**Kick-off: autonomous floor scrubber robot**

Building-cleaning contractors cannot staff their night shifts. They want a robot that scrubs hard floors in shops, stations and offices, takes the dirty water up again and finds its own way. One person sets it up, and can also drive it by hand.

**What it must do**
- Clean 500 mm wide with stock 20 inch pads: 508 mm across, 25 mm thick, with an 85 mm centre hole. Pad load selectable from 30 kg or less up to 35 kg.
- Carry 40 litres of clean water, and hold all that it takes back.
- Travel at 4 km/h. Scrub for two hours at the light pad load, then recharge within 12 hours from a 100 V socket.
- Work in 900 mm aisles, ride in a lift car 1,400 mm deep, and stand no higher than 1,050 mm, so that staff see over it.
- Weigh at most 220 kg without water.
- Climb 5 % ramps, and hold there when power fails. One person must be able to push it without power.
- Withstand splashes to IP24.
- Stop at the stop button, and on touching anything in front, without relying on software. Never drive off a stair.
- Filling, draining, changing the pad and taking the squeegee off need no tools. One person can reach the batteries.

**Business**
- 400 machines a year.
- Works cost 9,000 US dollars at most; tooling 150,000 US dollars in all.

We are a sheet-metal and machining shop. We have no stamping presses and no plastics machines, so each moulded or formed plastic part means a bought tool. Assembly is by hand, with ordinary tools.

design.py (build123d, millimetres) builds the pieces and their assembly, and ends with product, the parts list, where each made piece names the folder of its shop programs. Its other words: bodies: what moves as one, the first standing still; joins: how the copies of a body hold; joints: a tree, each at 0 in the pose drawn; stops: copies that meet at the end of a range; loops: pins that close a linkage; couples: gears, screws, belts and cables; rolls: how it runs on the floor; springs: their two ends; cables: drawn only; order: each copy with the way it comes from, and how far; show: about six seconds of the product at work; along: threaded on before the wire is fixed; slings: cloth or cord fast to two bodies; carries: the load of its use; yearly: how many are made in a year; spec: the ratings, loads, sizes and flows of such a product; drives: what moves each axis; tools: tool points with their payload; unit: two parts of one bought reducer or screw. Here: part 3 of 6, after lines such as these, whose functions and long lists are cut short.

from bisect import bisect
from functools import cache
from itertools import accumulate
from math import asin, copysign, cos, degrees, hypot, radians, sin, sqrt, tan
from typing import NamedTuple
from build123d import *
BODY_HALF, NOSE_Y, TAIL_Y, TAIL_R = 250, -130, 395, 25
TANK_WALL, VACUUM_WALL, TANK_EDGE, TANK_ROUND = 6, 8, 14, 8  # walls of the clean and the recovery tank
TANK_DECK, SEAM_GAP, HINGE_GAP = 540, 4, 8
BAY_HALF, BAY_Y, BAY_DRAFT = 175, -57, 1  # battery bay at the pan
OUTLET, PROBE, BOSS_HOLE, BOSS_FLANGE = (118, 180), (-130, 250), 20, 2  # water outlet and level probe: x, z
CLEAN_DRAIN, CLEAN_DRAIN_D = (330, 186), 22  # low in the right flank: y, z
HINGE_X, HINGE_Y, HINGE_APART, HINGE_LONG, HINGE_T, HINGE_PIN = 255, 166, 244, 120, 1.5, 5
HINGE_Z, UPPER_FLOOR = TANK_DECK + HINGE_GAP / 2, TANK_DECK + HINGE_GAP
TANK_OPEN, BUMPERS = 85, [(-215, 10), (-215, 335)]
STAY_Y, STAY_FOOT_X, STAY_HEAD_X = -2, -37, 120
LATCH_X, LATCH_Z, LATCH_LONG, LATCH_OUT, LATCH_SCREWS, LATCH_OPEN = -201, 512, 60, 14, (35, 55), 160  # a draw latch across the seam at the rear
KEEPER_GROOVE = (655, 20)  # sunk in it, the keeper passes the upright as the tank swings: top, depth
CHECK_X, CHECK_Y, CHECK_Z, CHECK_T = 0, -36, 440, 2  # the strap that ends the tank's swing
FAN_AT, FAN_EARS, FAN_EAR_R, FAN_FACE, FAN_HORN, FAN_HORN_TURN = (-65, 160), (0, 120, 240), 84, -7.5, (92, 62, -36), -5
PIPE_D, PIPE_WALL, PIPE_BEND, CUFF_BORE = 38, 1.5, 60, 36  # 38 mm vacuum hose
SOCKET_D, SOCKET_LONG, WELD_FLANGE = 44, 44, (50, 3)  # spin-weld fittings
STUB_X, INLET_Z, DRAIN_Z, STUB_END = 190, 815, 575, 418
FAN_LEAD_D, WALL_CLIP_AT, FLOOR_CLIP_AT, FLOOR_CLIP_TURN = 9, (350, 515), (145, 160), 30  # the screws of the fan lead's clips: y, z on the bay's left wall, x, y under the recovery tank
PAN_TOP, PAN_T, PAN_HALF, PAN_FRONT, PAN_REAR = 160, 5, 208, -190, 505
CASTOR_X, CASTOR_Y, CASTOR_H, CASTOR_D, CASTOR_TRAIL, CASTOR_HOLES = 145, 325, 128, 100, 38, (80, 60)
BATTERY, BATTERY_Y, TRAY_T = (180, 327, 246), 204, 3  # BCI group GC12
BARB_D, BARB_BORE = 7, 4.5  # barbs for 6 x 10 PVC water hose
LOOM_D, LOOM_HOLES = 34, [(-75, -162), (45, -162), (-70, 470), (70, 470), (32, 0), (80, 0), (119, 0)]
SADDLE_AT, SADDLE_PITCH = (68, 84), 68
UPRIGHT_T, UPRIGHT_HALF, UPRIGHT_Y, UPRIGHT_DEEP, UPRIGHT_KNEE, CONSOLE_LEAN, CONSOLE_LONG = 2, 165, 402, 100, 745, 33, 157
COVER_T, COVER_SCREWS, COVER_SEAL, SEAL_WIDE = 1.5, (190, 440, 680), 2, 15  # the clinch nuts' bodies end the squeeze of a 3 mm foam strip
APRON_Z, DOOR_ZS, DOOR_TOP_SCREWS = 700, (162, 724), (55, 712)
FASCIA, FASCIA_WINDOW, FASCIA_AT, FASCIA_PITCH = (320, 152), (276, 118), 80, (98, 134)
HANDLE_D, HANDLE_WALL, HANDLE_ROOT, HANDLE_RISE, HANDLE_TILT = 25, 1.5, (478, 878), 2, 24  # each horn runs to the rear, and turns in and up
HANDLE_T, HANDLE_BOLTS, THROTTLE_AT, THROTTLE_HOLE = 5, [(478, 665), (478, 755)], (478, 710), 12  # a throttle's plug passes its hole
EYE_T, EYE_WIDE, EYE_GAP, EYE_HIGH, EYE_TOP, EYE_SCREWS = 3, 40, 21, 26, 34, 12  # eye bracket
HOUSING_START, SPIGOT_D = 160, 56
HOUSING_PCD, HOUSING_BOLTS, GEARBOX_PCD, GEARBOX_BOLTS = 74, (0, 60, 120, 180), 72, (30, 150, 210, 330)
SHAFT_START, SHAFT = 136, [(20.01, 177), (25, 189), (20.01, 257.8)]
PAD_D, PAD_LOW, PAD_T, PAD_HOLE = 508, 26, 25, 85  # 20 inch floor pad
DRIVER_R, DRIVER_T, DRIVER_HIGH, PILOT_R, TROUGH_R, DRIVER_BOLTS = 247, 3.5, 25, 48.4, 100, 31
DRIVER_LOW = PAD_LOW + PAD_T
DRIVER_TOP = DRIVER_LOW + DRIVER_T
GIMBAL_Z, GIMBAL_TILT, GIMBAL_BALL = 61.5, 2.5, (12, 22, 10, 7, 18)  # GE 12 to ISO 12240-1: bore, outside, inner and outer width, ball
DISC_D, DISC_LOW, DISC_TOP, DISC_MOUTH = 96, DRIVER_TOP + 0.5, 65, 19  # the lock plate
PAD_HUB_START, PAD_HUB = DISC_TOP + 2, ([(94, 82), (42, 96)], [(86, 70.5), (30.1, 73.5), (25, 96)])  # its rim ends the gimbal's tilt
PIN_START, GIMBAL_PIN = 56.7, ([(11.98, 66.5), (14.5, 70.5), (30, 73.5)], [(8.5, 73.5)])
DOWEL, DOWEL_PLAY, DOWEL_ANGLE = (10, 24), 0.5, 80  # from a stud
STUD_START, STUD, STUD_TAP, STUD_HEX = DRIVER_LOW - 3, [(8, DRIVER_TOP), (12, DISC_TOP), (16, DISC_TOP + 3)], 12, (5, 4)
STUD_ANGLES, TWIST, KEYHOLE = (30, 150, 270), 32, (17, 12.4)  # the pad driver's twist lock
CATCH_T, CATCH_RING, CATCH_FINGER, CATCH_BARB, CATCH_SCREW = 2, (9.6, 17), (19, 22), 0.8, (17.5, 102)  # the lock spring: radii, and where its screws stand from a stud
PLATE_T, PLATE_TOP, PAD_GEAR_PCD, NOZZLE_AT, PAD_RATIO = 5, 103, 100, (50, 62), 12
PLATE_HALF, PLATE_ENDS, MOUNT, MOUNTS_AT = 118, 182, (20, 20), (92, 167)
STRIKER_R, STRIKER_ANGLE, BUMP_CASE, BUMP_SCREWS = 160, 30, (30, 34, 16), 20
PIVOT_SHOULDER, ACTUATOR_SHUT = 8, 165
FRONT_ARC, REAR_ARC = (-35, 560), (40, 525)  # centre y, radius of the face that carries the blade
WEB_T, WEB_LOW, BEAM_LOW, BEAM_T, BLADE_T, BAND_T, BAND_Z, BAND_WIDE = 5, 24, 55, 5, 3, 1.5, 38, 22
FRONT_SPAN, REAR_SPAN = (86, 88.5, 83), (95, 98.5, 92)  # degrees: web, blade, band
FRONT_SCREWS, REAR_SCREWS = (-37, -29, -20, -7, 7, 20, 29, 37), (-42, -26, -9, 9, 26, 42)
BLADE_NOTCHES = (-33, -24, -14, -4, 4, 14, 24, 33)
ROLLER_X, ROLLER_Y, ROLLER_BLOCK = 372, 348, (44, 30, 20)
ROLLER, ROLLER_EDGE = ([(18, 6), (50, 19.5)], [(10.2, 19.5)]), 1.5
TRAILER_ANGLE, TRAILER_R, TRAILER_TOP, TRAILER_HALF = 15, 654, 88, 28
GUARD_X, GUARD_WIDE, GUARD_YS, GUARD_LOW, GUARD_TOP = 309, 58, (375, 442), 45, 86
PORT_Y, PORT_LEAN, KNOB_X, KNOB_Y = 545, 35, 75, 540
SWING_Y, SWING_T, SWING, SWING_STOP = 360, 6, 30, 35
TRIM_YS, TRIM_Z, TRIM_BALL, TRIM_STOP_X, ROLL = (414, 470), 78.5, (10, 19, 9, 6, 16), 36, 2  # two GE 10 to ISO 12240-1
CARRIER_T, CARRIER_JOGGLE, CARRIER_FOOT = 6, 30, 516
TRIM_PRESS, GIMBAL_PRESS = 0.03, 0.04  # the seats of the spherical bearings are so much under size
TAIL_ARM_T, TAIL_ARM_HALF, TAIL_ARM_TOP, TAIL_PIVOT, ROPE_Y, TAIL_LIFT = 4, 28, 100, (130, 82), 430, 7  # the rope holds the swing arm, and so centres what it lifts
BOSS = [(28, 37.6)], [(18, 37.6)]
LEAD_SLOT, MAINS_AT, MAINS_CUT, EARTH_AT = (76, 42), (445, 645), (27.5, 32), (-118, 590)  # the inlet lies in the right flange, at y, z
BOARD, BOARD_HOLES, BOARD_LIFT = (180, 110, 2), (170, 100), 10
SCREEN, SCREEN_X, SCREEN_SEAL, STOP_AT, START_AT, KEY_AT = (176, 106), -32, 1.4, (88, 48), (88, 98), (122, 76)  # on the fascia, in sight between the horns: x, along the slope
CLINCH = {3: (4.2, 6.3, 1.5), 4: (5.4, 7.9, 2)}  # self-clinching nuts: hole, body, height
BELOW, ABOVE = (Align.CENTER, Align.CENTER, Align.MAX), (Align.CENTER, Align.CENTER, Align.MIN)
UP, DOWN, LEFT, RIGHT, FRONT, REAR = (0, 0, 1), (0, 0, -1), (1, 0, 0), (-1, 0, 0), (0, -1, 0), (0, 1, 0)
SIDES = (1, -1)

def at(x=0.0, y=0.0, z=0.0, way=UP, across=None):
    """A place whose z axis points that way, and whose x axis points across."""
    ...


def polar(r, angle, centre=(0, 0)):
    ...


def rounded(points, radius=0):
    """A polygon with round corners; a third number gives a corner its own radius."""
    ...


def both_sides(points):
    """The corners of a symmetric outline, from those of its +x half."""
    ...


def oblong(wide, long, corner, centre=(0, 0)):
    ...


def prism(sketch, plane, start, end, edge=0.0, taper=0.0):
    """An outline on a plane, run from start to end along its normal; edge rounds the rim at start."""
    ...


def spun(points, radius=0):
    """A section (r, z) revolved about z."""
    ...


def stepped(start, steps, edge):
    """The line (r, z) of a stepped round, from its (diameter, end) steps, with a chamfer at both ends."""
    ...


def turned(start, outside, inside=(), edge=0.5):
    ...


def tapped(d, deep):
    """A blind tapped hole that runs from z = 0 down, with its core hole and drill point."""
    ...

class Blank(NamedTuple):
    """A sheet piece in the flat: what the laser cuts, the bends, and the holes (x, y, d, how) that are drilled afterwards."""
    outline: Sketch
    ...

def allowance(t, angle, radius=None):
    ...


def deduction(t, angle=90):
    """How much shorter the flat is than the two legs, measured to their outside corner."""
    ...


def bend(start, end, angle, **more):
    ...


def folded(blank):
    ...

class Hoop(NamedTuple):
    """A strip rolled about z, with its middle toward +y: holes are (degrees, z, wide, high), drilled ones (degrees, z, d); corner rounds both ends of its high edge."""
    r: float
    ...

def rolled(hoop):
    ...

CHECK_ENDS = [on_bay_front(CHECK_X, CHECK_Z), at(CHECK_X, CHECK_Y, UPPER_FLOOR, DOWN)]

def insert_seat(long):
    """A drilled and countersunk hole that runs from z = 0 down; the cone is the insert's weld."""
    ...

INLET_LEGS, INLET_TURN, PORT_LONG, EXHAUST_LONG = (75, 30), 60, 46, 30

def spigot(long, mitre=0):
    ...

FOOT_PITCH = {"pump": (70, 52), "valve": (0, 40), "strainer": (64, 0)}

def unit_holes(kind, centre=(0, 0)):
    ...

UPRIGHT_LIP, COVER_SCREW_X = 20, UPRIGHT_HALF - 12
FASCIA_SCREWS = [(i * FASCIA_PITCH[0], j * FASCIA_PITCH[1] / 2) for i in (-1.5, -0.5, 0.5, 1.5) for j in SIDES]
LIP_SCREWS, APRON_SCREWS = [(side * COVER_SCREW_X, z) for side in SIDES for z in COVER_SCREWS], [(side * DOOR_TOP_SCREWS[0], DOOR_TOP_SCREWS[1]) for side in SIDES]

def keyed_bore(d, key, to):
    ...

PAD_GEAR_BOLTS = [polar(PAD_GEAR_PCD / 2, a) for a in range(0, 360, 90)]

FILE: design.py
DRIVER_SCREWS = [polar(DRIVER_BOLTS, a) for a in STUD_ANGLES]
DOWELS, CATCH_SCREWS = ([polar(r, a + turn) for a in STUD_ANGLES] for r, turn in ((DRIVER_BOLTS, DOWEL_ANGLE), CATCH_SCREW))
DISC_SEAT = [(DISC_MOUTH, GIMBAL_Z - GIMBAL_BALL[3] / 2), (GIMBAL_BALL[1] - GIMBAL_PRESS, DISC_TOP)]


def keyholes():
    """The studs' heads come up through the round ends; the motor's torque draws their necks to the ends of the slots."""
    with BuildSketch() as slots:
        for angle in STUD_ANGLES:
            SlotArc(Edge.make_circle(DRIVER_BOLTS, start_angle=angle, end_angle=angle + TWIST), KEYHOLE[1])
            with Locations(polar(DRIVER_BOLTS, angle + TWIST)):
                Circle(KEYHOLE[0] / 2)
    return slots.sketch


def stud_line():
    """A cone under the head leads it onto the lock plate."""
    *foot, (r, z), crown, top = stepped(STUD_START, STUD, 0.5)
    return [*foot, (r - 0.8, z), (r, z + 0.4), crown, top]


def make_drive_stud():
    with BuildPart() as stud:
        add(spun([*stud_line(), (0, STUD[-1][1]), (0, STUD_START)]))
        add(tapped(5, STUD_TAP).moved(at(0, 0, STUD_START, DOWN)), mode=Mode.SUBTRACT)
        with BuildSketch(Plane.XY.offset(STUD[-1][1])):  # a key holds it while its screw is tightened
            RegularPolygon(STUD_HEX[0] / 2, 6, major_radius=False)
        extrude(amount=-STUD_HEX[1], mode=Mode.SUBTRACT)
    return stud.part


def make_pad_hub():
    with BuildPart() as hub:
        add(turned(PAD_HUB_START, *PAD_HUB))
        add(prism(keyed_bore(25, 8, 15.8), Plane.XY, PAD_HUB_START, PAD_HUB[0][-1][1]), mode=Mode.SUBTRACT)  # DIN 6885 keyway
        with Locations([(*p, PAD_HUB[0][0][1]) for p in DOWELS]):
            Hole(DOWEL[0] / 2)
    return hub.part


def make_gimbal_pin():
    return turned(PIN_START, *GIMBAL_PIN)


def make_lock_plate():
    """It rocks on the ball, and three dowels at the ball's height drive it."""
    with BuildPart() as plate:
        add(turned(DISC_LOW, [(DISC_D, DISC_TOP)], DISC_SEAT))
        add(prism(keyholes(), Plane.XY, DISC_LOW, DISC_TOP), mode=Mode.SUBTRACT)
        with Locations([(*p, DISC_TOP) for p in DOWELS]):
            Hole((DOWEL[0] + DOWEL_PLAY) / 2)
        with Locations([(*p, DISC_TOP) for p in CATCH_SCREWS]):
            Hole(2)
    return plate.part


def lock_spring_blank():
    """It keeps the ball in the plate. Each finger's barb drops behind a stud's head, and lets it go at about 4 N m."""
    (bore, ring), (inner, outer), (r, at_screw) = CATCH_RING, CATCH_FINGER, CATCH_SCREW
    tip = DRIVER_BOLTS - STUD[-1][0] / 2 + CATCH_BARB
    with BuildSketch() as flat:
        Circle(ring)
        for a in STUD_ANGLES:
            SlotArc(Edge.make_circle((inner + outer) / 2, start_angle=a + 2, end_angle=a + at_screw), outer - inner)
            add(rounded([(*polar(outer - 1, a + 3), 0), (*polar(outer, a + 3), 0), (*polar(tip, a + 7.3), 0), (*polar(tip, a + 10), 0), (*polar(outer - 0.2, a + 26), 0), (*polar(outer - 1, a + 26), 0)]))
        with Locations(CATCH_SCREWS):
            Circle(outer - r + 0.3)
            Circle(2.25, mode=Mode.SUBTRACT)
        Circle(bore, mode=Mode.SUBTRACT)
    return Blank(flat.sketch, CATCH_T, base=(0, 13))


def make_lock_spring():
    return folded(lock_spring_blank())

def driver_rib(start, end, tip, fall=0.0):
    """A rib between two rings of the pad driver; its back falls outward to the height of its tip, and is rounded for the hand."""
    with BuildPart() as rib:
        add(prism(rounded([(start, -1.4), (end, -1.4), (end, 1.4), (start, 1.4)]), Plane.XY, DRIVER_TOP - 0.5, DRIVER_LOW + DRIVER_HIGH + 3, taper=0.6))
        split(bisect_by=Plane((end, 0, tip), z_dir=(fall, 0, 1)), keep=Keep.BOTTOM)
        fillet(rib.faces().sort_by(Axis.Z)[-1].edges().sort_by(SortBy.LENGTH)[-2:], 0.8)
    return rib.part


def make_pad_driver():
    low, top, high = DRIVER_LOW, DRIVER_TOP, DRIVER_LOW + DRIVER_HIGH  # low enough to slide out under the raised deck
    with BuildPart() as driver:
        add(spun([(10, low), (DRIVER_R, low), (DRIVER_R - 0.3, low + 14), (DRIVER_R - 3, low + 14), (DRIVER_R - 3.3, top), (TROUGH_R + 3, top), (TROUGH_R + 2.5, high), (TROUGH_R + 0.5, high), (TROUGH_R, top),
                  (PILOT_R + 4, top), (PILOT_R + 3.7, high), (PILOT_R + 2.6, high), (PILOT_R + 0.3, high - 5), (PILOT_R, top), (10.1, top)]))  # the inner ring leads the lock plate in
        ribs = driver_rib(PILOT_R + 3, TROUGH_R + 1.2, high - 0.5), driver_rib(TROUGH_R + 1.8, DRIVER_R - 2, low + 12.9, 0.08)
        add([rib.moved(Rot(0, 0, angle)) for rib in ribs for angle in range(0, 360, 30)])
        with Locations([(*polar(TROUGH_R - 9, a), low) for a in range(15, 360, 30)]):  # water runs through to the pad
            Cone(5, 5.1, DRIVER_T, align=ABOVE, mode=Mode.SUBTRACT)
        with Locations([(*p, low) for p in DRIVER_SCREWS]):
            Cone(4.15, 4.25, DRIVER_T, align=ABOVE, mode=Mode.SUBTRACT)
    return driver.part


# ---------------------------------------------------------------- squeegee

BEAM_TOP = BEAM_LOW + BEAM_T
FRONT_WEB = Hoop(FRONT_ARC[1], WEB_T, FRONT_SPAN[0], WEB_LOW, BEAM_LOW, drilled=[(a, BAND_Z, 5) for a in FRONT_SCREWS])
FRONT_BLADE = Hoop(FRONT_ARC[1] - BLADE_T, BLADE_T, FRONT_SPAN[1], 0, BEAM_LOW - 1, [*[(a, BAND_Z, 6, 6) for a in FRONT_SCREWS], *[(a, 1, 9, 9) for a in BLADE_NOTCHES]])
FRONT_BAND = Hoop(FRONT_BLADE.r - BAND_T, BAND_T, FRONT_SPAN[2], BAND_Z - BAND_WIDE / 2, BAND_Z + BAND_WIDE / 2, [(a, BAND_Z, 22, 6) for a in FRONT_SCREWS])
REAR_WEB = Hoop(REAR_ARC[1] - WEB_T, WEB_T, REAR_SPAN[0], WEB_LOW, BEAM_LOW, drilled=[(a, BAND_Z, 5) for a in REAR_SCREWS])
REAR_BLADE = Hoop(REAR_ARC[1], BLADE_T, REAR_SPAN[1], 0, BEAM_LOW - 1, [(a, BAND_Z, 6, 6) for a in REAR_SCREWS])
REAR_BAND = Hoop(REAR_ARC[1] + BLADE_T, BAND_T, REAR_SPAN[2], FRONT_BAND.low, FRONT_BAND.high, [(a, BAND_Z, 22, 6) for a in REAR_SCREWS])


def make_front_web():
    return rolled(FRONT_WEB)


def make_rear_web():
    return rolled(REAR_WEB)


def make_front_blade():
    return rolled(FRONT_BLADE)


def make_rear_blade():
    return rolled(REAR_BLADE)


def make_front_band():
    return rolled(FRONT_BAND)


def make_rear_band():
    return rolled(REAR_BAND)


def beam_blank():
    """The crescent that roofs the suction channel, with a lobe for each wall roller."""
    front, rear = ([polar(r, 90 + k * span / 2, (0, y)) for k in (-1, 0, 1)] for y, r, span in ((FRONT_ARC[0], FRONT_ARC[1] - 5, FRONT_SPAN[1]), (REAR_ARC[0], REAR_ARC[1] + 5, REAR_SPAN[0] + 1.5)))
    with BuildSketch() as flat:
        with BuildLine():
            ThreePointArc(*front)
            ThreePointArc(*rear)
            Line(front[0], rear[0])
            Line(front[2], rear[2])
        make_face()
        for side in SIDES:
            add(rounded([(side * x, y, r) for x, y, r in ((ROLLER_X + 22, ROLLER_Y - 17, 6), (ROLLER_X + 22, ROLLER_Y + 35, 0), (ROLLER_X - 22, ROLLER_Y + 55, 0), (ROLLER_X - 22, ROLLER_Y - 17, 6))]))
        with Locations((0, PORT_Y)):
            Circle(PIPE_D / 2 - 3, mode=Mode.SUBTRACT)
        with Locations([(side * ROLLER_X, ROLLER_Y) for side in SIDES]):
            Circle(4.2, mode=Mode.SUBTRACT)
    return Blank(flat.sketch, BEAM_T, drilled=[(side * KNOB_X, KNOB_Y, 9, "drill") for side in SIDES], base=(40, PORT_Y))


def make_beam():
    return folded(beam_blank())


def make_suction_port():
    return spigot(PORT_LONG, PORT_LEAN)  # it leans to the rear, clear of the pan at any swing and lift


def trailer_blank():
    """The bracket of a squeegee castor: a channel that stands on the beam; y runs outward from the castor's stem."""
    t, less = 2, deduction(2)
    down = lambda z: TRAILER_HALF + TRAILER_TOP - z - less
    start, end = FRONT_ARC[1] - 6 - TRAILER_R, 16
    with BuildSketch() as flat:
        add(rounded(both_sides([(down(BEAM_TOP), start, 0), (down(BEAM_TOP), start + 32, 0), (down(TRAILER_TOP - 15), start + 50, 8), (down(TRAILER_TOP - 15), end, 4)])))
        Circle(4.3, mode=Mode.SUBTRACT)
    return Blank(flat.sketch, t, [bend((side * (TRAILER_HALF - less / 2), start), (side * (TRAILER_HALF - less / 2), end), -90) for side in SIDES], base=(0, -30))


def make_castor_bracket():
    return folded(trailer_blank())


def end_guard_blank():
    """The guard beside a wall roller: its rear leg stands on the beam, its front leg hangs before the blade; y runs from its middle."""
    t, less, half, wide = 2, deduction(2), (GUARD_YS[1] - GUARD_YS[0]) / 2, GUARD_WIDE / 2
    down = lambda z: half + GUARD_TOP - z - less
    outline = rounded(both_sides([(wide, -down(GUARD_LOW), 6), (wide, down(BEAM_TOP), 0)]))
    return Blank(outline, t, [bend((-wide, k * (half - less / 2)), (wide, k * (half - less / 2)), -90) for k in SIDES])


def make_end_guard():
    return folded(end_guard_blank())


def make_roller_block():
    with BuildPart() as block:
        Box(*ROLLER_BLOCK, align=BELOW)
        Hole(4)
    return block.part


def make_wall_roller():
    return turned(0, *ROLLER, edge=ROLLER_EDGE)


def swing_arm_blank():
    """The plate that trails the beam's carrier on two studs."""
    with BuildSketch() as flat:
        add(rounded(both_sides([(13, SWING_Y - SWING_STOP - 13, 10), (24, SWING_Y + 20, 30), (TRIM_STOP_X + 14, TRIM_YS[0], 14), (16, TRIM_YS[1] + 14, 10)])))
        with Locations((0, SWING_Y)):
            Circle(6.1, mode=Mode.SUBTRACT)
    drilled = [(0, SWING_Y - SWING_STOP, 8, "tap"), *[(0, y, 10, "tap") for y in TRIM_YS], *[(side * TRIM_STOP_X, TRIM_YS[0], 8, "tap") for side in SIDES]]
    return Blank(flat.sketch, SWING_T, drilled=drilled, base=(0, SWING_Y + 25))


def carrier_blank():
    """It rolls on the line through its two balls; its slots are open, so that the beam breaks away when it is caught. The flat's y is that of its foot."""
    t, turn, wide = CARRIER_T, radians(CARRIER_JOGGLE), allowance(CARRIER_T, CARRIER_JOGGLE)
    slant = (TRIM_Z - t / 2 - BEAM_TOP - 3 * t * (1 - cos(turn))) / sin(turn)
    lower, upper = CARRIER_FOOT - wide / 2, CARRIER_FOOT - 1.5 * wide - slant
    tongue = lambda y: y + 3 * t * sin(turn) + slant * cos(turn) - slant - 2 * wide
    half, end = TRIM_STOP_X + 10, KNOB_Y + 14
    with BuildSketch() as flat:
        add(rounded(both_sides([(half, tongue(TRIM_YS[0] - 16), 8), (half, tongue(TRIM_YS[0] + 12), 8), (24, tongue(ROPE_Y + 12), 10), (24, tongue(TRIM_YS[1] - 12), 10), (half, tongue(TRIM_YS[1] + 6), 8), (half, CARRIER_FOOT + 1, 1), (KNOB_X + 22, CARRIER_FOOT + 1, 6), (KNOB_X + 22, end, 6), (23, end, 6), (23, CARRIER_FOOT + 3, 10)])))
        with Locations([(side * KNOB_X, KNOB_Y + 15) for side in SIDES]):
            SlotCenterToCenter(30, 8.6, rotation=90, mode=Mode.SUBTRACT)
        with Locations((0, tongue(ROPE_Y + 3))):
            Circle(3, mode=Mode.SUBTRACT)
    bends = [bend((-half, y), (half, y), angle) for y, angle in ((lower, CARRIER_JOGGLE), (upper, -CARRIER_JOGGLE))]
    return Blank(flat.sketch, t, bends, [(0, tongue(y), TRIM_BALL[1] - TRIM_PRESS, "ream") for y in TRIM_YS], (KNOB_X - 25, KNOB_Y))


def make_carrier():
    return folded(carrier_blank())


def make_swing_arm():
    return folded(swing_arm_blank())


def tail_arm_blank():
    """The channel that lifts the squeegee; its flanges stop the swing."""
    t, less, start, end = TAIL_ARM_T, deduction(TAIL_ARM_T), TAIL_PIVOT[0] - 14, SWING_Y + 24
    down = lambda z: TAIL_ARM_HALF + TAIL_ARM_TOP - z - less
    return Blank(rounded(both_sides([(down(68), start), (down(68), end)]), 5), t, [bend((side * (TAIL_ARM_HALF - less / 2), start), (side * (TAIL_ARM_HALF - less / 2), end), -90) for side in SIDES],
                 [*[(side * down(TAIL_PIVOT[1]), TAIL_PIVOT[0], 8, "tap") for side in SIDES], (0, SWING_Y, BOSS[0][0][0] + 0.25, "drill")], (0, 280))


def make_tail_arm():
    return folded(tail_arm_blank())


def make_swing_boss():
    return turned(0, *BOSS)


def make_control_board():
    with BuildPart() as board:
        with BuildSketch():
            RectangleRounded(*BOARD[:2], 3)
            with GridLocations(*BOARD_HOLES, 2, 2):
                Circle(1.6, mode=Mode.SUBTRACT)
        extrude(amount=BOARD[2])
    return board.part


# ---------------------------------------------------------------- standard parts

HEADS = {"ISO4762": {3: (5.5, 3), 4: (7, 4), 5: (8.5, 5), 6: (10, 6), 8: (13, 8), 10: (16, 10)}, "ISO7380": {3: (5.7, 1.65), 4: (7.6, 2.2), 5: (9.5, 2.75), 6: (10.5, 3.3), 8: (14, 4.4)}, "TAPPING": {2.9: (5.5, 2.4)}}
NUTS, LOCK_NUTS = {3: (5.5, 2.4), 4: (7, 3.2), 5: (8, 4.7), 6: (10, 5.2), 8: (13, 6.8), 10: (16, 8.4), 12: (18, 10.8)}, {4: 5, 5: 6.2, 6: 7}


@cache
def make_screw(standard, d, long):
    head, high = HEADS[standard][d]
    crown = [(head / 2, high - 0.5), (head / 2 - 0.5, high)] if standard == "ISO4762" else [(head / 2, 0.2 * high), (0.4 * head, 0.65 * high), (0.22 * head, high)]
    with BuildPart() as screw:
        add(spun([(0, -long), (d / 2 - 0.4, -long), (d / 2, 0.4 - long), (d / 2, 0), (head / 2, 0), *crown, (0, high)]))
        with BuildSketch(Plane.XY.offset(high)):
            RegularPolygon(d * (0.4 if standard == "ISO4762" else 0.3), 6, major_radius=False)
        extrude(amount=-high / 2, mode=Mode.SUBTRACT)
    return screw.part


@cache
def make_nut(d, high=0):
    with BuildPart() as nut:
        with BuildSketch():
            RegularPolygon(NUTS[d][0] / 2, 6, major_radius=False)
            Circle(d / 2, mode=Mode.SUBTRACT)
        extrude(amount=high or NUTS[d][1])
    return nut.part


@cache
def make_ring(outside, inside, start, end):
    """Washers, bushes, inserts, seals and the rings of bearings."""
    return turned(start, [(outside, end)], [(inside, end)] if inside else (), edge=0)


@cache
def make_lock_nut(d):
    with BuildPart() as nut:  # ISO 10511
        add([make_nut(d), make_ring(0.9 * NUTS[d][0], d, 1, LOCK_NUTS[d])])
    return nut.part


WELD_NUT = (14, 14, 6.5)  # DIN 928 M8


def make_weld_nut():
    with BuildPart() as nut:
        Box(*WELD_NUT, align=ABOVE)
        Hole(4)
    return nut.part


@cache
def make_clinch_nut(d):
    shank, body, high = CLINCH[d]
    return turned(-0.9, [(shank, 0), (body, high)], [(d, high)], edge=0)


@cache
def make_blind_insert(m):
    """A shut polyethylene plug that is spun into the wall until both melt; the brass nut moulded into it never meets the water, and is not drawn apart"""
    with BuildPart() as insert:
        add(insert_seat(2 * m + 4))
        Cylinder(m / 2, 2 * m, align=BELOW, mode=Mode.SUBTRACT)
    return insert.part


def make_flanged_bush(bore, long, flange):
    return turned(1 - long, [(bore + 2, 0), (flange, 1)], [(bore + 0.06, 1)], edge=0)


def make_shoulder_screw(d, long, m, threaded):
    with BuildPart() as screw:  # ISO 7379
        add(turned(-threaded, [(m, 0), (d - 0.02, long), (1.5 * d + 1 if d < 12 else 1.5 * d, long + 0.7 * d)], edge=0.6))
        with BuildSketch(Plane.XY.offset(long + 0.7 * d)):
            RegularPolygon(d / 4, 6, major_radius=False)
        extrude(amount=-0.4 * d, mode=Mode.SUBTRACT)
    return screw.part


def make_key(wide, high, long):
    with BuildPart() as key:  # DIN 6885 A
        with BuildSketch():
            SlotOverall(long, wide)
        extrude(amount=high)
    return key.part


def make_clip(groove, outside, t):
    with BuildPart() as clip:  # DIN 6799
        with BuildSketch():
            Circle(outside / 2)
            Circle(groove / 2, mode=Mode.SUBTRACT)
            Rectangle(outside, 0.84 * groove, align=(Align.MIN, Align.CENTER), mode=Mode.SUBTRACT)
        extrude(amount=t)
    return clip.part


PIN_GRIP = EYE_GAP + 2 * EYE_T + 0.5


def make_clevis_pin():
    return turned(-PIN_GRIP - 2.5, [(6, -PIN_GRIP - 0.75), (5, -PIN_GRIP), (6, 0), (10, 2)], edge=0.4)


def make_standoff():
    with BuildPart() as standoff:
        with BuildSketch():
            RegularPolygon(2.75, 6, major_radius=False)
        extrude(amount=BOARD_LIFT)
        Cylinder(1.5, 6, align=BELOW)
        with Locations((0, 0, BOARD_LIFT)):
            Cylinder(1.5, 7, align=BELOW, mode=Mode.SUBTRACT)
    return standoff.part


HOSE_CLIP_WIDE = 9


def make_hose_clip():
    with BuildPart() as clip:  # DIN 3017
        add([make_ring(SOCKET_D + 1.4, SOCKET_D, -HOSE_CLIP_WIDE / 2, HOSE_CLIP_WIDE / 2), turned(-10, [(8, 10)]).moved(at(SOCKET_D / 2 + 4.3, 0, 0, REAR))])
    return clip.part


def make_lead_grommet():
    r = THROTTLE_HOLE / 2
    return spun([(2, 2, 0), (r + 2, 2, 1), (r + 2, 0, 0), (r + 0.2, 0, 0), (r + 0.2, -UPRIGHT_T - 2, 0.5), (2, -UPRIGHT_T - 2, 0)])


def make_tube_plug():
    r = HANDLE_D / 2
    return spun([(0, 5, 0), (r, 5, 3), (r, 0, 0), (r - HANDLE_WALL + 0.02, 0, 0), (r - HANDLE_WALL + 0.02, -12, 1), (7.5, -12, 0), (7.5, 1, 0), (0, 1, 0)])


def foam_frame(outer, inner, t, holes=()):
    """A foam strip laid in a frame on the underside of a panel, and punched where a clinch nut stands."""
    with BuildPart() as strip:
        with BuildSketch():
            add(outer)
            add(inner, mode=Mode.SUBTRACT)
            for p in holes:
                with Locations(p):
                    Circle(CLINCH[4][1] / 2, mode=Mode.SUBTRACT)
        extrude(amount=-t)
    return strip.part


def make_cover_seal():
    """Its foot is open, so that what gets in by the vents runs out."""
    frame = lambda by, low: rounded(both_sides([(COVER_SCREW_X + by, low), (COVER_SCREW_X + by, DOOR_TOP_SCREWS[1] + by)]))
    return foam_frame(frame(SEAL_WIDE / 2, DOOR_ZS[0]), frame(-SEAL_WIDE / 2, 0), 1.5 * COVER_SEAL, LIP_SCREWS + APRON_SCREWS)


def make_fascia_seal():
    wide, high = 3 * FASCIA_PITCH[0], FASCIA_PITCH[1]
    return foam_frame(oblong(wide + SEAL_WIDE, high + SEAL_WIDE, 0), oblong(wide - SEAL_WIDE, high - SEAL_WIDE, 0), 1.5 * COVER_SEAL, FASCIA_SCREWS)


def make_screen_seal():
    return foam_frame(oblong(*SCREEN, 0), oblong(SCREEN[0] - 12, SCREEN[1] - 12, 0), 2)


def make_loom_bush():
    r = LOOM_D / 2
    return spun([(r - 2, 2, 0.8), (r + 2, 2, 0.8), (r + 2, 0, 0), (r + 0.4, 0, 0), (r + 0.4, -PAN_T - 2, 0.8), (r - 2, -PAN_T - 2, 0.8)])


def make_slot_grommet():
    with BuildPart() as grommet:
        for by, start, end, mode in ((4, 0, 2, Mode.ADD), (0.8, -UPRIGHT_T - 2, 0, Mode.ADD), (-4, -UPRIGHT_T - 2, 2, Mode.SUBTRACT)):
            with BuildSketch(Plane.XY.offset(start)):
                SlotOverall(LEAD_SLOT[0] + by, LEAD_SLOT[1] + by)
            extrude(amount=end - start, mode=mode)
    return grommet.part


def make_saddle():
    half = SADDLE_PITCH / 2
    with BuildPart() as saddle:
        add(prism(rounded(both_sides([(half + 6, 0, 0), (half + 6, 1.5, 0), (half - 5.5, 1.5, 1), (half - 5.5, 15.5, 3.5)])), Plane.XZ, -6, 6))
        add(prism(rounded(both_sides([(half - 7, -1, 0), (half - 7, 14, 2)])), Plane.XZ, -6, 6), mode=Mode.SUBTRACT)
        with Locations([(k * half, 0) for k in SIDES]):
            Cylinder(2.25, 4, mode=Mode.SUBTRACT)
    return saddle.part


P_CLIP_T, P_CLIP_WIDE, P_CLIP_KNEE, P_CLIP_GAP, P_CLIP_HOLE, P_CLIP_OUT, P_CLIP_END = 0.8, 12, 1.5, 0.2, 5.3, 13, 6  # rubber-lined P-clip for M5
LINER_T, LINER_WIDE, LINER_ARC = 1.5, 14.4, 283
P_CLIP_R = FAN_LEAD_D / 2 + LINER_T + P_CLIP_T


def make_lead_clip():
    """Its screw stands at the origin; the lead runs along y."""
    r, knee, leg = P_CLIP_R - P_CLIP_T / 2, P_CLIP_KNEE + P_CLIP_T / 2, 1.5 * P_CLIP_T + P_CLIP_GAP
    fall = degrees(asin((P_CLIP_R - leg - knee) / (r + knee)))
    start = (r + knee) * cos(radians(fall)) - P_CLIP_OUT
    with BuildPart() as band:
        with BuildLine(Plane.XZ) as way:
            Line((P_CLIP_END, P_CLIP_T / 2), (-P_CLIP_OUT, P_CLIP_T / 2))
            CenterArc((-P_CLIP_OUT, P_CLIP_R), r, -90, -270 - fall)
            CenterArc((start, leg + knee), knee, 180 - fall, 90 + fall)
            Line((start, leg), (P_CLIP_END, leg))
        with BuildSketch(Plane((P_CLIP_END, 0, P_CLIP_T / 2), REAR, RIGHT)):
            Rectangle(P_CLIP_WIDE, P_CLIP_T)
        sweep(path=way.line)
        Hole(P_CLIP_HOLE / 2)
        fillet(band.edges().filter_by(Axis.Z).group_by(Axis.X)[-1], 0.4 * P_CLIP_WIDE)
    return band.part


def make_lead_clip_liner():
    with BuildPart() as liner:
        with BuildSketch(Plane.YZ.offset(-P_CLIP_OUT)):  # a channel that grips the band's edges
            Rectangle(LINER_WIDE, P_CLIP_T + LINER_T, align=(Align.CENTER, Align.MIN))
            Rectangle(P_CLIP_WIDE, P_CLIP_T, align=(Align.CENTER, Align.MIN), mode=Mode.SUBTRACT)
        revolve(axis=Axis((-P_CLIP_OUT, 0, P_CLIP_R), REAR), revolution_arc=LINER_ARC)
    return liner.part


def make_ball_ring(size, outer):
    """The inner or the outer ring of a spherical plain bearing, about its middle."""
    bore, outside, wide, narrow, ball = size
    with BuildPart() as ring:
        if outer:
            add(make_ring(outside, 0, -narrow / 2, narrow / 2))
            Sphere(ball / 2 + 0.03, mode=Mode.SUBTRACT)
        else:
            add(make_ring(outside, bore, -wide / 2, wide / 2))
            Sphere(ball / 2, mode=Mode.INTERSECT)
    return ring.part


def make_dowel():
    return turned(0, [DOWEL], edge=1)


def make_mount():
    with BuildPart() as mount:  # its plates and its rubber are drawn as one
        add(make_ring(MOUNT[0], 0, 0, MOUNT[1]))
        add([make_ring(6, 0, z, z + 6) for z in (0, MOUNT[1] - 6)], mode=Mode.SUBTRACT)
    return mount.part


def make_bumper():
    return turned(0, [(22, HINGE_GAP)], [(5.3, 3), (10.5, HINGE_GAP)], edge=0.3)



def make_wheel_gearbox():
    with BuildPart() as case:
        add(turned(108, [(80, 144), (88, HOUSING_START), (46.95, HOUSING_START + 2.8)], [(14, 116), (60, 128), (41, HOUSING_START + 2.8)]))
        with Locations([(*polar(GEARBOX_PCD / 2, a), HOUSING_START) for a in GEARBOX_BOLTS]):
            Cylinder(3, 16, align=BELOW, mode=Mode.SUBTRACT)
    return case.part


def make_wheel_gearbox_output():
    with BuildPart() as carrier:
        add(turned(116.5, [(59, 127.5), (40.9, HOUSING_START)], [(11, 128), (4, SHAFT_START - 1), (20.04, HOUSING_START)], edge=0))
        add(prism(keyed_bore(20.04, 6.04, 12.8), Plane.XY, SHAFT_START - 1, HOUSING_START), mode=Mode.SUBTRACT)
    return carrier.part


def make_wheel_stator():
    return turned(46, [(80, 108)], [(8.06, 54), (45, 100), (10.06, 108)], edge=1.5)


def make_wheel_rotor():
    return turned(9, [(8, 55), (44, 99), (10, 127)], edge=0.3)


BRAKE_LEVER, LEVER_T = (40, 55), 4  # the eye of its hand release: along the axle, from the axle


def make_wheel_brake():
    along, out = BRAKE_LEVER
    with BuildPart() as brake:
        add(turned(18, [(56, 46)], [(8.2, 46)], edge=1))
        add(prism(rounded([(-7, 25, 0), (7, 25, 0), (6, out + 6, 5), (-6, out + 6, 5)]), Plane.XY, along - LEVER_T / 2, along + LEVER_T / 2))
        with Locations((0, out, along)):
            Cylinder(3, 2 * LEVER_T, mode=Mode.SUBTRACT)
    return brake.part


def make_cable_end(bore):
    """An M6 stem on a hexagon: drilled for the wire, and with a seat for the sheath if it is the adjuster."""
    with BuildPart() as end:
        add([turned(-22, [(6, 0)]), make_nut(5, 10), make_ring(5.5, 0, 0, 10)])
        add([make_ring(2, 0, -22, 2), make_ring(bore, 0, 2, 10)], mode=Mode.SUBTRACT)
    return end.part


def make_wheel_encoder():
    with BuildPart() as encoder:
        add(turned(5, [(40, 18)], edge=1))
        add(make_ring(8.4, 0, 8, 18), mode=Mode.SUBTRACT)
    return encoder.part


PAD_SHAFT_END, PAD_KEY_Z, PAD_KEY = PAD_HUB[1][1][1] + 0.5, 85, (8, 7, 20)


def make_pad_gearbox():
    with BuildPart() as case:
        add(turned(PLATE_TOP - 6, [(62, PLATE_TOP), (120, 178), (112, 190)], [(32.06, 135), (96, 170), (16, 190)], edge=1))
        with Locations([(*p, PLATE_TOP) for p in PAD_GEAR_BOLTS]):
            Cylinder(4, 18, align=ABOVE, mode=Mode.SUBTRACT)
    return case.part


def make_pad_gearbox_output():
    with BuildPart() as shaft:
        add(turned(PAD_SHAFT_END, [(24.98, PAD_HUB[0][-1][1]), (32, 135.5), (95, 169.5)]))
        add([make_ring(8, 0, PAD_SHAFT_END, PAD_SHAFT_END + 18), make_ring(15, 0, 145, 170), make_key(*PAD_KEY).moved(at(0, 8.5, PAD_KEY_Z, REAR, UP))], mode=Mode.SUBTRACT)
    return shaft.part


def make_bump_switch():
    wide, long, high = BUMP_CASE
    with BuildPart() as switch:
        add(prism(oblong(wide, long, 2, (0, -long / 2 - 12)), Plane.XY, 0, high))
        add(make_ring(8.1, 0, -22, -12).moved(at(0, 0, high / 2, REAR)), mode=Mode.SUBTRACT)
        with Locations([(k * BUMP_SCREWS / 2, -long / 2 - 12, high) for k in SIDES]):
            Hole(2.15)
    return switch.part


def make_bump_plunger():
    return turned(-22, [(8, 0)], edge=1.5)


def make_pad_stator():
    with BuildPart() as stator:
        add(turned(190, [(108, 335), (110, 372)], edge=2))
        add(turned(190, [(14.06, 205), (68, 330), (14.06, 360)], edge=0), mode=Mode.SUBTRACT)
        with Locations((0, 0, 352)):  # brush caps
            Cylinder(9, 124, rotation=(0, 90, 0))
        add(make_ring(14.06, 0, 330, 362), mode=Mode.SUBTRACT)
    return stator.part


def make_pad_rotor():
    return turned(146, [(14, 206), (66.5, 329), (14, 358)])


LOCK_LIP, LOCK_TOP, LOCK_R, LOCK_THREAD = PAD_LOW + 8, PAD_LOW + 17.5, 58, 78


def make_lock_base():
    with BuildPart() as base:
        add(turned(LOCK_LIP + 3, [(PAD_HOLE - 1, DRIVER_LOW)], [(LOCK_THREAD, DRIVER_LOW - 3), (20, DRIVER_LOW)], edge=0.3))
        with Locations([(*p, DRIVER_LOW) for p in DRIVER_SCREWS]):
            Cylinder(4.2, 3, align=BELOW, mode=Mode.SUBTRACT)
    return base.part


def make_pad_lock():
    """The cap that is screwed on by hand, by the bar across it."""
    with BuildPart() as lock:
        add(turned(LOCK_LIP, [(2 * LOCK_R, LOCK_LIP + 3), (LOCK_THREAD, LOCK_TOP)], [(LOCK_THREAD - 10, LOCK_TOP)]))
        with Locations((0, 0, LOCK_LIP)):
            Box(LOCK_THREAD - 8, 6, 7, align=ABOVE)
    return lock.part


def make_pad():
    low, top = PAD_LOW, PAD_LOW + PAD_T
    return spun([(PAD_HOLE / 2, top, 0), (PAD_HOLE / 2, LOCK_LIP + 3, 0), (LOCK_R + 1, LOCK_LIP + 3, 0), (LOCK_R + 14, low, 0), (PAD_D / 2, low, 5), (PAD_D / 2, top, 3)])  # pressed thin under the lock


def eye(long):
    """The eye of an actuator or gas spring: its pin lies along y through the origin, and its shank runs up z."""
    with BuildPart() as lug:
        with BuildSketch(Plane.XZ):
            Circle(9)
            Rectangle(18, long, align=(Align.CENTER, Align.MIN))
            Circle(3.1, mode=Mode.SUBTRACT)
        extrude(amount=EYE_GAP / 2 - 0.5, both=True)
    return lug.part


def make_actuator():
    with BuildPart() as housing:
        with BuildSketch(Plane.XY.offset(23)):
            with Locations((-19, 0)):
                SlotCenterToCenter(38, 40)
        extrude(amount=28)
        fillet(housing.edges().group_by(Axis.Z)[0] + housing.edges().group_by(Axis.Z)[-1], 2.5)
        add([eye(24), turned(50, [(32, 128), (35, ACTUATOR_SHUT - 24)], edge=1), turned(50, [(34, 108)], edge=2).moved(Pos(-38, 0))])
        add(make_ring(18.2, 0, 50, ACTUATOR_SHUT), mode=Mode.SUBTRACT)
    return housing.part


def make_actuator_rod():
    with BuildPart() as rod:
        add([eye(14).moved(Rot(180, 0, 0)), make_ring(18, 0, 51 - ACTUATOR_SHUT, -12)])
    return rod.part


def swung(point, angle):
    """Where a point (x, z) of the recovery tank lies when the tank is open so far."""
    p = (Vector(*point) - Vector(HINGE_X, HINGE_Z)).rotate(Axis.Z, -angle)
    return p.X + HINGE_X, p.Y + HINGE_Z


STAY_FOOT, STAY_HEAD = (STAY_FOOT_X, PAN_TOP + EYE_HIGH), (STAY_HEAD_X, UPPER_FLOOR - EYE_HIGH)
STAY_SHUT, STAY_OPEN = ((Vector(*head) - Vector(*STAY_FOOT)).length for head in (STAY_HEAD, swung(STAY_HEAD, TANK_OPEN)))
STAY_TUBE, STAY_LONG = 312, 585
CHECK_LONG = (Vector(*swung((CHECK_X, UPPER_FLOOR), TANK_OPEN), CHECK_Y) - Vector(CHECK_X, CHECK_Z, CHECK_ENDS[0].position.Y)).length  # taut at the end of the swing


def make_check_strap():
    """As it hangs in a loop under the shut tank."""
    (_, wall, start), leg, top, loop, knee = (CHECK_ENDS[0] * Pos(0, 12, CHECK_T / 2)).position, CHECK_Y + 25, UPPER_FLOOR - CHECK_T / 2, 20, 6
    low = (CHECK_Z + top + 2 * leg - wall - CHECK_Y - (2 - radians(90)) * (2 * loop + knee) - CHECK_LONG) / 2
    with BuildLine(Plane.YZ.offset(CHECK_X)) as way:
        FilletPolyline((wall, start), (wall + (start - low) * tan(radians(BAY_DRAFT)), low), (leg, low), (leg, CHECK_Z), radius=loop)
        FilletPolyline((leg, CHECK_Z), (leg, top), (CHECK_Y - 12, top), radius=knee)
    with BuildPart() as strap:
        with BuildSketch(Plane((CHECK_X, wall, start), LEFT, (0, *polar(1, BAY_DRAFT - 90)))):
            Rectangle(20, CHECK_T)
        sweep(path=way.wire())
        with Locations(CHECK_ENDS):
            Cylinder(3.2, 3 * CHECK_T, mode=Mode.SUBTRACT)
    return strap.part


def latch_plate(way):
    """The foot of the latch or of its keeper, which runs that way along y to its screws."""
    with BuildPart() as plate:
        add(prism(oblong(24, LATCH_SCREWS[1] + 20, 4, (0, way * (LATCH_SCREWS[1] / 2 - 2))), Plane.XY, 0, 2))
        with Locations([(0, way * along) for along in LATCH_SCREWS]):
            Cylinder(2.75, 6, mode=Mode.SUBTRACT)
    return plate.part


def make_latch_base():
    with BuildPart() as base:
        add([latch_plate(-1), make_ring(5, 0, -13, 13).moved(at(0, 0, LATCH_OUT, LEFT))])
        add([prism(rounded([(-8, 0, 0), (8, 0, 0), (8, LATCH_OUT + 7, 6), (-8, LATCH_OUT + 7, 6)]), Plane.YZ, side * 10, side * 12) for side in SIDES])
    return base.part


def make_latch_handle():
    """Stretched by 5 mm, it pulls with about 150 N; its cross bar lies behind the keeper's horns, and its grip leans out of the groove."""
    pivot, bar, grip = (0, LATCH_OUT), (LATCH_LONG, LATCH_OUT - KEEPER_GROOVE[1]), (LATCH_LONG + 20, LATCH_OUT + 4)
    with BuildPart() as handle:
        with BuildSketch(Plane.YZ):
            for start, end in ((pivot, bar), (bar, grip)):
                SlotArc(Edge.make_line(start, end), 10)
        extrude(amount=5, both=True)
        add([turned(-half, [(d, half)], edge=1).moved(at(0, *p, LEFT)) for p, d, half in ((pivot, 16, 9.7), (bar, 12, 14), (grip, 12, 20))])
        add(make_ring(5.2, 0, -10, 10).moved(at(0, *pivot, LEFT)), mode=Mode.SUBTRACT)
    return handle.part


def make_latch_keeper():
    with BuildSketch() as horn:
        add(rounded([(-12, 0, 0), (-2, 0, 0), (-2, LATCH_OUT + 8, 1), (-12, LATCH_OUT + 8, 4)]))
        with Locations((0, LATCH_OUT)):
            Circle(5.8, mode=Mode.SUBTRACT)
    with BuildPart() as keeper:
        add([latch_plate(1), *[prism(horn.sketch, Plane.YZ, side * 7, side * 12) for side in SIDES]])
    return keeper.part


def make_stay_tube():
    with BuildPart() as tube:
        add([eye(22), turned(20, [(18, STAY_TUBE)], edge=1)])
        add(turned(30, [(15.2, STAY_TUBE - 20), (8.1, STAY_TUBE)], edge=0), mode=Mode.SUBTRACT)
    return tube.part


def make_stay_rod():
    piston = STAY_TUBE - 20 - STAY_LONG
    with BuildPart() as rod:
        add([eye(22).moved(Rot(180, 0, 0)), turned(piston - 12, [(15, piston), (8, -20)], edge=0)])
    return rod.part


def castor_fork(top, axle, trail, race, hub, bolt, t):
    """The pressed fork of a castor, whose wheel trails toward +y."""
    with BuildPart() as fork:
        add(prism(rounded([(-race / 2, top, 0), (-race / 2, top - 8, 4), (trail - bolt, axle - 1.3 * bolt, bolt), (trail + 1.4 * bolt, axle - 1.3 * bolt, bolt), (race / 2, top, 0)]), Plane.YZ, -hub / 2 - t, hub / 2 + t))
        with Locations((0, 0, top - t)):
            Box(hub, 4 * race, 4 * race, align=BELOW, mode=Mode.SUBTRACT)
        add([make_ring(race, 0, top - 1, top + 3.8), make_ring(bolt, 0, -hub / 2 - t - 4, hub / 2 + t + 4).moved(at(0, trail, axle, LEFT))])
        add(make_ring(12.2, 0, top - 5, top + 5), mode=Mode.SUBTRACT)
    return fork.part


def castor_wheel(d, wide, hub, bolt):
    half = [(bolt / 2 + 0.1, hub / 2 - 0.2, 0), (bolt, hub / 2 - 0.2, 0), (bolt, wide / 5, 0), (0.34 * d, wide / 5, 0), (0.36 * d, wide / 2, 0), (d / 2, wide / 2, wide / 6)]
    return spun([*half, *[(r, -z, round_) for r, z, round_ in half[::-1]]])


def king_pin(top):
    return turned(top - 5, [(18, top - 2.7), (12, -2)], edge=0)

def make_castor_plate():
    with BuildPart() as plate:
        with BuildSketch():
            RectangleRounded(100, 85, 7.5)
            with GridLocations(*CASTOR_HOLES, 2, 2):
                Circle(4.5, mode=Mode.SUBTRACT)
        extrude(amount=-3)
        add([make_ring(58, 0, -9, -3), king_pin(-13)])
    return plate.part


def make_castor_fork():
    return castor_fork(-13, CASTOR_D / 2 - CASTOR_H, CASTOR_TRAIL, 64, 44, 10, 2.5)


def make_castor_wheel():
    return castor_wheel(CASTOR_D, 32, 44, 10)


TRAILER_H, TRAILER_D, TRAILER_TRAIL, TRAILER_STEM = 70, 50, 22, 28


def make_trailer_head():
    with BuildPart() as head:
        add([turned(-4, [(36, 0), (8, TRAILER_STEM)], edge=0.5), king_pin(-8)])
    return head.part


def make_trailer_fork():
    return castor_fork(-8, TRAILER_D / 2 - TRAILER_H, TRAILER_TRAIL, 36, 22, 6, 2)


def make_trailer_wheel():
    return castor_wheel(TRAILER_D, 18, 22, 6)


def make_star_knob():
    with BuildPart() as knob:  # DIN 6336
        with BuildSketch(Plane.XY.offset(13)):
            Circle(20)
            with PolarLocations(22.5, 7):
                Circle(6, mode=Mode.SUBTRACT)
        extrude(amount=13)
        add(turned(-20, [(8, 0), (18, 14)]))
    return knob.part


POST_OUT, POST_ASIDE, POST_HIGH, CAP_PITCH = 125, -45, 18, 54


def make_battery():
    with BuildPart() as battery:
        Box(*BATTERY, align=ABOVE)
        fillet(battery.edges(), 6)
        with Locations([(POST_ASIDE, k * POST_OUT, BATTERY[2]) for k in SIDES]):  # posts
            Cylinder(9, POST_HIGH, align=ABOVE)
        with Locations((20, 0, BATTERY[2])):  # filler caps
            with GridLocations(0, CAP_PITCH, 1, 6):
                Cylinder(12, 9, align=ABOVE)
    return battery.part


def cased(size, holes, foot=2.0, hole=4.5, corner=3.0):
    """A boxed unit on a foot plate that reaches out to its screw holes."""
    wide, high = (max(side, 2 * max(p[k] for p in holes) + 10) for k, side in enumerate(size[:2]))
    with BuildPart() as unit:
        Box(*size, align=ABOVE)
        fillet(unit.edges().filter_by(Axis.Z), corner)
        with BuildSketch():
            RectangleRounded(wide, high, corner)
            with Locations(holes):
                Circle(hole / 2, mode=Mode.SUBTRACT)
        extrude(amount=foot)
    return unit.part


def finned(size, holes, fins, sockets):
    """A cased unit with cooling fins on its lid and sockets along its lower side."""
    with BuildPart() as unit:
        add(cased(size, holes))
        with Locations((0, 0, size[2])):
            with GridLocations((size[0] - 8) / fins, 0, fins, 1):
                Box((size[0] - 8) / fins / 2, size[1], 12, mode=Mode.SUBTRACT)
        with Locations([(k * (size[0] / 2 - 13), -size[1] / 2, 14) for k in sockets]):
            Box(16, 10, 12)
    return unit.part


def make_charger():
    return finned((92, 176, 55), unit_holes("charger"), 9, (0,))


def make_wheel_driver():
    return finned((62, 100, 32), unit_holes("driver"), 6, SIDES)


def make_dc_driver():
    return finned((62, 100, 40), unit_holes("driver"), 5, SIDES)


def make_computer():
    return finned((126, 70, 34), unit_holes("computer"), 14, (-1, -0.5, 0, 0.5, 1))


def make_mains_inlet():
    with BuildPart() as inlet:  # IEC 60320 C14 with a fuse drawer
        add([prism(oblong(31, 36, 2), Plane.XY, 0, 3), prism(oblong(MAINS_CUT[0] - 0.4, MAINS_CUT[1] - 0.4, 2.3), Plane.XY, -24, 0)])
        add([prism(rounded(both_sides([(12.3, -3.3), (12.3, 8.3), (7.3, 13.3)])), Plane.XY, -13.5, 3), prism(oblong(24, 8, 0, (0, -10.2)), Plane.XY, 2.5, 3)], mode=Mode.SUBTRACT)
        for x, y in ((-7, 3), (7, 3), (0, 7)):
            with Locations((x, y, -14)):
                Box(2, 4, 15.5, align=ABOVE)
            with Locations((x, y, -24)):
                Box(0.8, 6.3, 16)
        for k in SIDES:  # its two snaps
            add(prism(rounded([(k * (MAINS_CUT[0] / 2 + x), -UPRIGHT_T - z) for x, z in ((1, 0.1), (-0.5, 7), (-0.5, 0.1))]), Plane.XZ, -4, 4))
    return inlet.part


def make_inlet_cap():
    with BuildPart() as cap:
        add(prism(oblong(35, 40, 4), Plane.XY, 6, 0, 1.5))
        add(prism(oblong(30.6, 35.6, 1.8), Plane.XY, 0, 3), mode=Mode.SUBTRACT)
    return cap.part


def make_inlet_boot():
    with BuildPart() as boot:
        add(prism(oblong(MAINS_CUT[0] + 2.8, MAINS_CUT[1] + 2.8, 3.5), Plane.XY, -42.5, -11, 3))
        add([prism(oblong(MAINS_CUT[0] - 1.8, MAINS_CUT[1] - 1.8, 1.6), Plane.XY, -40.5, -11), make_ring(11, 0, -42.5, -40)], mode=Mode.SUBTRACT)  # stretched 5 % on the inlet
    return boot.part


def make_contactor():
    with BuildPart() as contactor:
        add(cased((38, 60, 58), unit_holes("contactor")))
        with Locations([(0, k * 16, 58) for k in SIDES]):
            Cylinder(4, 14, align=ABOVE)
    return contactor.part


def make_fuse_holder():
    return cased((44, 68, 30), unit_holes("fuse"), corner=6)


def feet(name):
    wide, long = FOOT_PITCH[name]
    return sorted({(i * wide / 2, j * long / 2) for i in SIDES for j in SIDES})


PORT_Z = OUTLET[1] - PAN_TOP


def barbs(long):
    return turned(-long / 2, [(BARB_D, long / 2)], [(BARB_BORE, long / 2)]).moved(at(0, 0, PORT_Z, LEFT))


def make_pump():
    with BuildPart() as pump:
        add([cased((80, 30, 12), feet("pump")), turned(-62, [(36, 20), (38, 52)], edge=2).moved(at(0, 0, PORT_Z, LEFT))])
        add([make_ring(BARB_D, BARB_BORE, 50, 66).moved(at(0, 0, PORT_Z, LEFT)), make_ring(BARB_D, BARB_BORE, PORT_Z + 17, PORT_Z + 34).moved(Pos(38, 0))])
    return pump.part


def make_valve():
    with BuildPart() as valve:
        add([cased((28, 28, 28), feet("valve")), turned(27, [(30, 62)], edge=2), barbs(56)])
    return valve.part


STRAINER_BARBS, COCK_LEVER_Y = ((-14, -62), (14, -40)), -32  # inlet and outlet: x, and where each ends


def make_strainer():
    """Its head stands on z = 0; the cock in its inlet shuts the water off while the bowl is cleaned."""
    (inlet, _), _ = STRAINER_BARBS
    with BuildPart() as strainer:
        add([cased((48, 40, 24), feet("strainer"), corner=8), turned(23, [(42, 72)], edge=4), turned(COCK_LEVER_Y - 10, [(20, -18)], edge=1).moved(at(inlet, 0, 13, REAR))])
        add([turned(end, [(BARB_D, -18)], [(BARB_BORE, -18)]).moved(at(x, 0, 13, REAR)) for x, end in STRAINER_BARBS])
    return strainer.part


def make_cock_lever():
    with BuildPart() as lever:
        add([turned(10, [(10, 17)]), prism(oblong(8, 36, 3, (0, -10)), Plane.XY, 14, 20)])
    return lever.part


def make_barb(d=8, long=24, threaded=7):
    with BuildPart() as barb:
        add(turned(-threaded, [(d, 0), (BARB_D, long)], [(BARB_BORE, long)]))
        with BuildSketch():
            RegularPolygon(d / 2 + 3, 6, major_radius=False)
            Circle(BARB_D / 2 - 0.5, mode=Mode.SUBTRACT)
        extrude(amount=6)
    return barb.part


def make_tank_boss():
    return turned(-14, [(BOSS_HOLE, 0), (24, BOSS_FLANGE)], [(12, BOSS_FLANGE)], edge=0)


OUTLET_LONG = 24


def make_water_outlet():
    return make_barb(12, OUTLET_LONG, 16)


def make_level_probe():
    with BuildPart() as probe:
        add(spun([(0, -24), (5, -19), (5, -16), (6, -16), (6, 12), (0, 12)]))
        with BuildSketch():
            RegularPolygon(9.5, 6, major_radius=False)
        extrude(amount=7)
    return probe.part


def make_pipe_socket():
    """Spin-welded from outside; an O-ring in its bore seals the pipe, and a clip draws its slit collar shut."""
    with BuildPart() as socket:
        add(turned(-SOCKET_LONG, [(SOCKET_D, 0), WELD_FLANGE], [(PIPE_D - 0.08, WELD_FLANGE[1])]))  # a push fit
        with Locations((0, 0, -SOCKET_LONG)):
            Box(2, SOCKET_D + 2, 16, align=ABOVE, mode=Mode.SUBTRACT)
    return socket.part


def make_drain_spigot():
    """A spin-weld hose barb."""
    end = STUB_END - TAIL_Y
    return turned(-VACUUM_WALL, [(PIPE_D, 0), WELD_FLANGE, (PIPE_D - 1, end - 4), (PIPE_D + 1, end)], [(32, end)])


ELBOW_OUT, ELBOW_LONG = 19, 38


def make_drain_elbow():
    """A spin-weld elbow, whose 19 mm barb points along x."""
    barb = at(0, 0, ELBOW_OUT, LEFT)
    with BuildPart() as elbow:
        add([turned(-TANK_WALL, [(CLEAN_DRAIN_D, 0), (30, 3), (CLEAN_DRAIN_D, ELBOW_OUT + 11)]), turned(0, [(19, ELBOW_LONG - 4), (20, ELBOW_LONG)]).moved(barb)])
        add([make_ring(16, 0, -TANK_WALL, ELBOW_OUT + 8.5), make_ring(15.5, 0, 0, ELBOW_LONG).moved(barb)], mode=Mode.SUBTRACT)
    return elbow.part


def make_fan():
    """It hangs from z = 0; the wet air leaves by the horn, and never meets the motor under it."""
    horn = Rot(0, 0, FAN_HORN_TURN) * at(0, *FAN_HORN[1:], LEFT)
    with BuildPart() as fan:
        add([spun([(0, FAN_FACE, 0), (72, FAN_FACE, 6), (72, -72, 3), (46, -76, 4), (46, -124, 10), (0, -124, 0)]), turned(-2, [(PIPE_D, FAN_HORN[0])]).moved(horn)])
        for angle in FAN_EARS:
            with BuildSketch(Plane.XY.rotated((0, 0, angle))):
                with Locations((FAN_EAR_R - 10, 0)):
                    SlotCenterToCenter(20, 18)
                with Locations((FAN_EAR_R, 0)):
                    Circle(3.3, mode=Mode.SUBTRACT)
            extrude(amount=-12)
        add([make_ring(PIPE_D + 0.4, 0, -30, 0), make_ring(138, 0, -68, -28), make_ring(34, 0, 0, FAN_HORN[0]).moved(horn)], mode=Mode.SUBTRACT)
    return fan.part


def make_float_cage():
    with BuildPart() as cage:  # pushed onto the standpipe's end at z = 0
        add(spun([(PIPE_D / 2, 22), (23, 22), (24, 0), (33, -8), (33, -90), (0, -90), (0, -87), (30, -87), (30, -10), (16, -4), (16, 0), (PIPE_D / 2, 0)]))
        with PolarLocations(31, 8):
            with Locations((0, 0, -50)):
                Box(12, 16, 62, mode=Mode.SUBTRACT)
        with Locations((PIPE_D / 2, 0, 14)):  # the slit of its collar
            Box(12, 2, 18, mode=Mode.SUBTRACT)
        add([make_ring(48.5, 45, 8, 18), turned(-10, [(9, 10)]).moved(at(28, 0, 13, REAR))])  # worm-drive clip
    return cage.part


def make_float_ball():
    with BuildPart() as ball:
        Sphere(26)
    return ball.part


CUFF_D, CUFF_GRIP, CUFF_LEG, CUFF_DROP = SOCKET_D + 0.4, 18, 18, 48


def make_cuff():
    """A hose's elbow cuff, pushed onto a spigot that ends at the origin; the hose leaves downward."""
    with BuildPart() as cuff:
        add([turned(-CUFF_GRIP, [(CUFF_D, CUFF_LEG + 23)], edge=2).moved(at(way=REAR)), turned(-CUFF_DROP, [(44, 0)], edge=1).moved(Pos(0, CUFF_LEG))])
        add([make_ring(CUFF_BORE, 0, -CUFF_GRIP, 0).moved(at(way=REAR)), make_ring(34, 0, -1, CUFF_LEG + 18).moved(at(way=REAR)), make_ring(33, 0, -CUFF_DROP, 0).moved(Pos(0, CUFF_LEG))], mode=Mode.SUBTRACT)
    return cuff.part
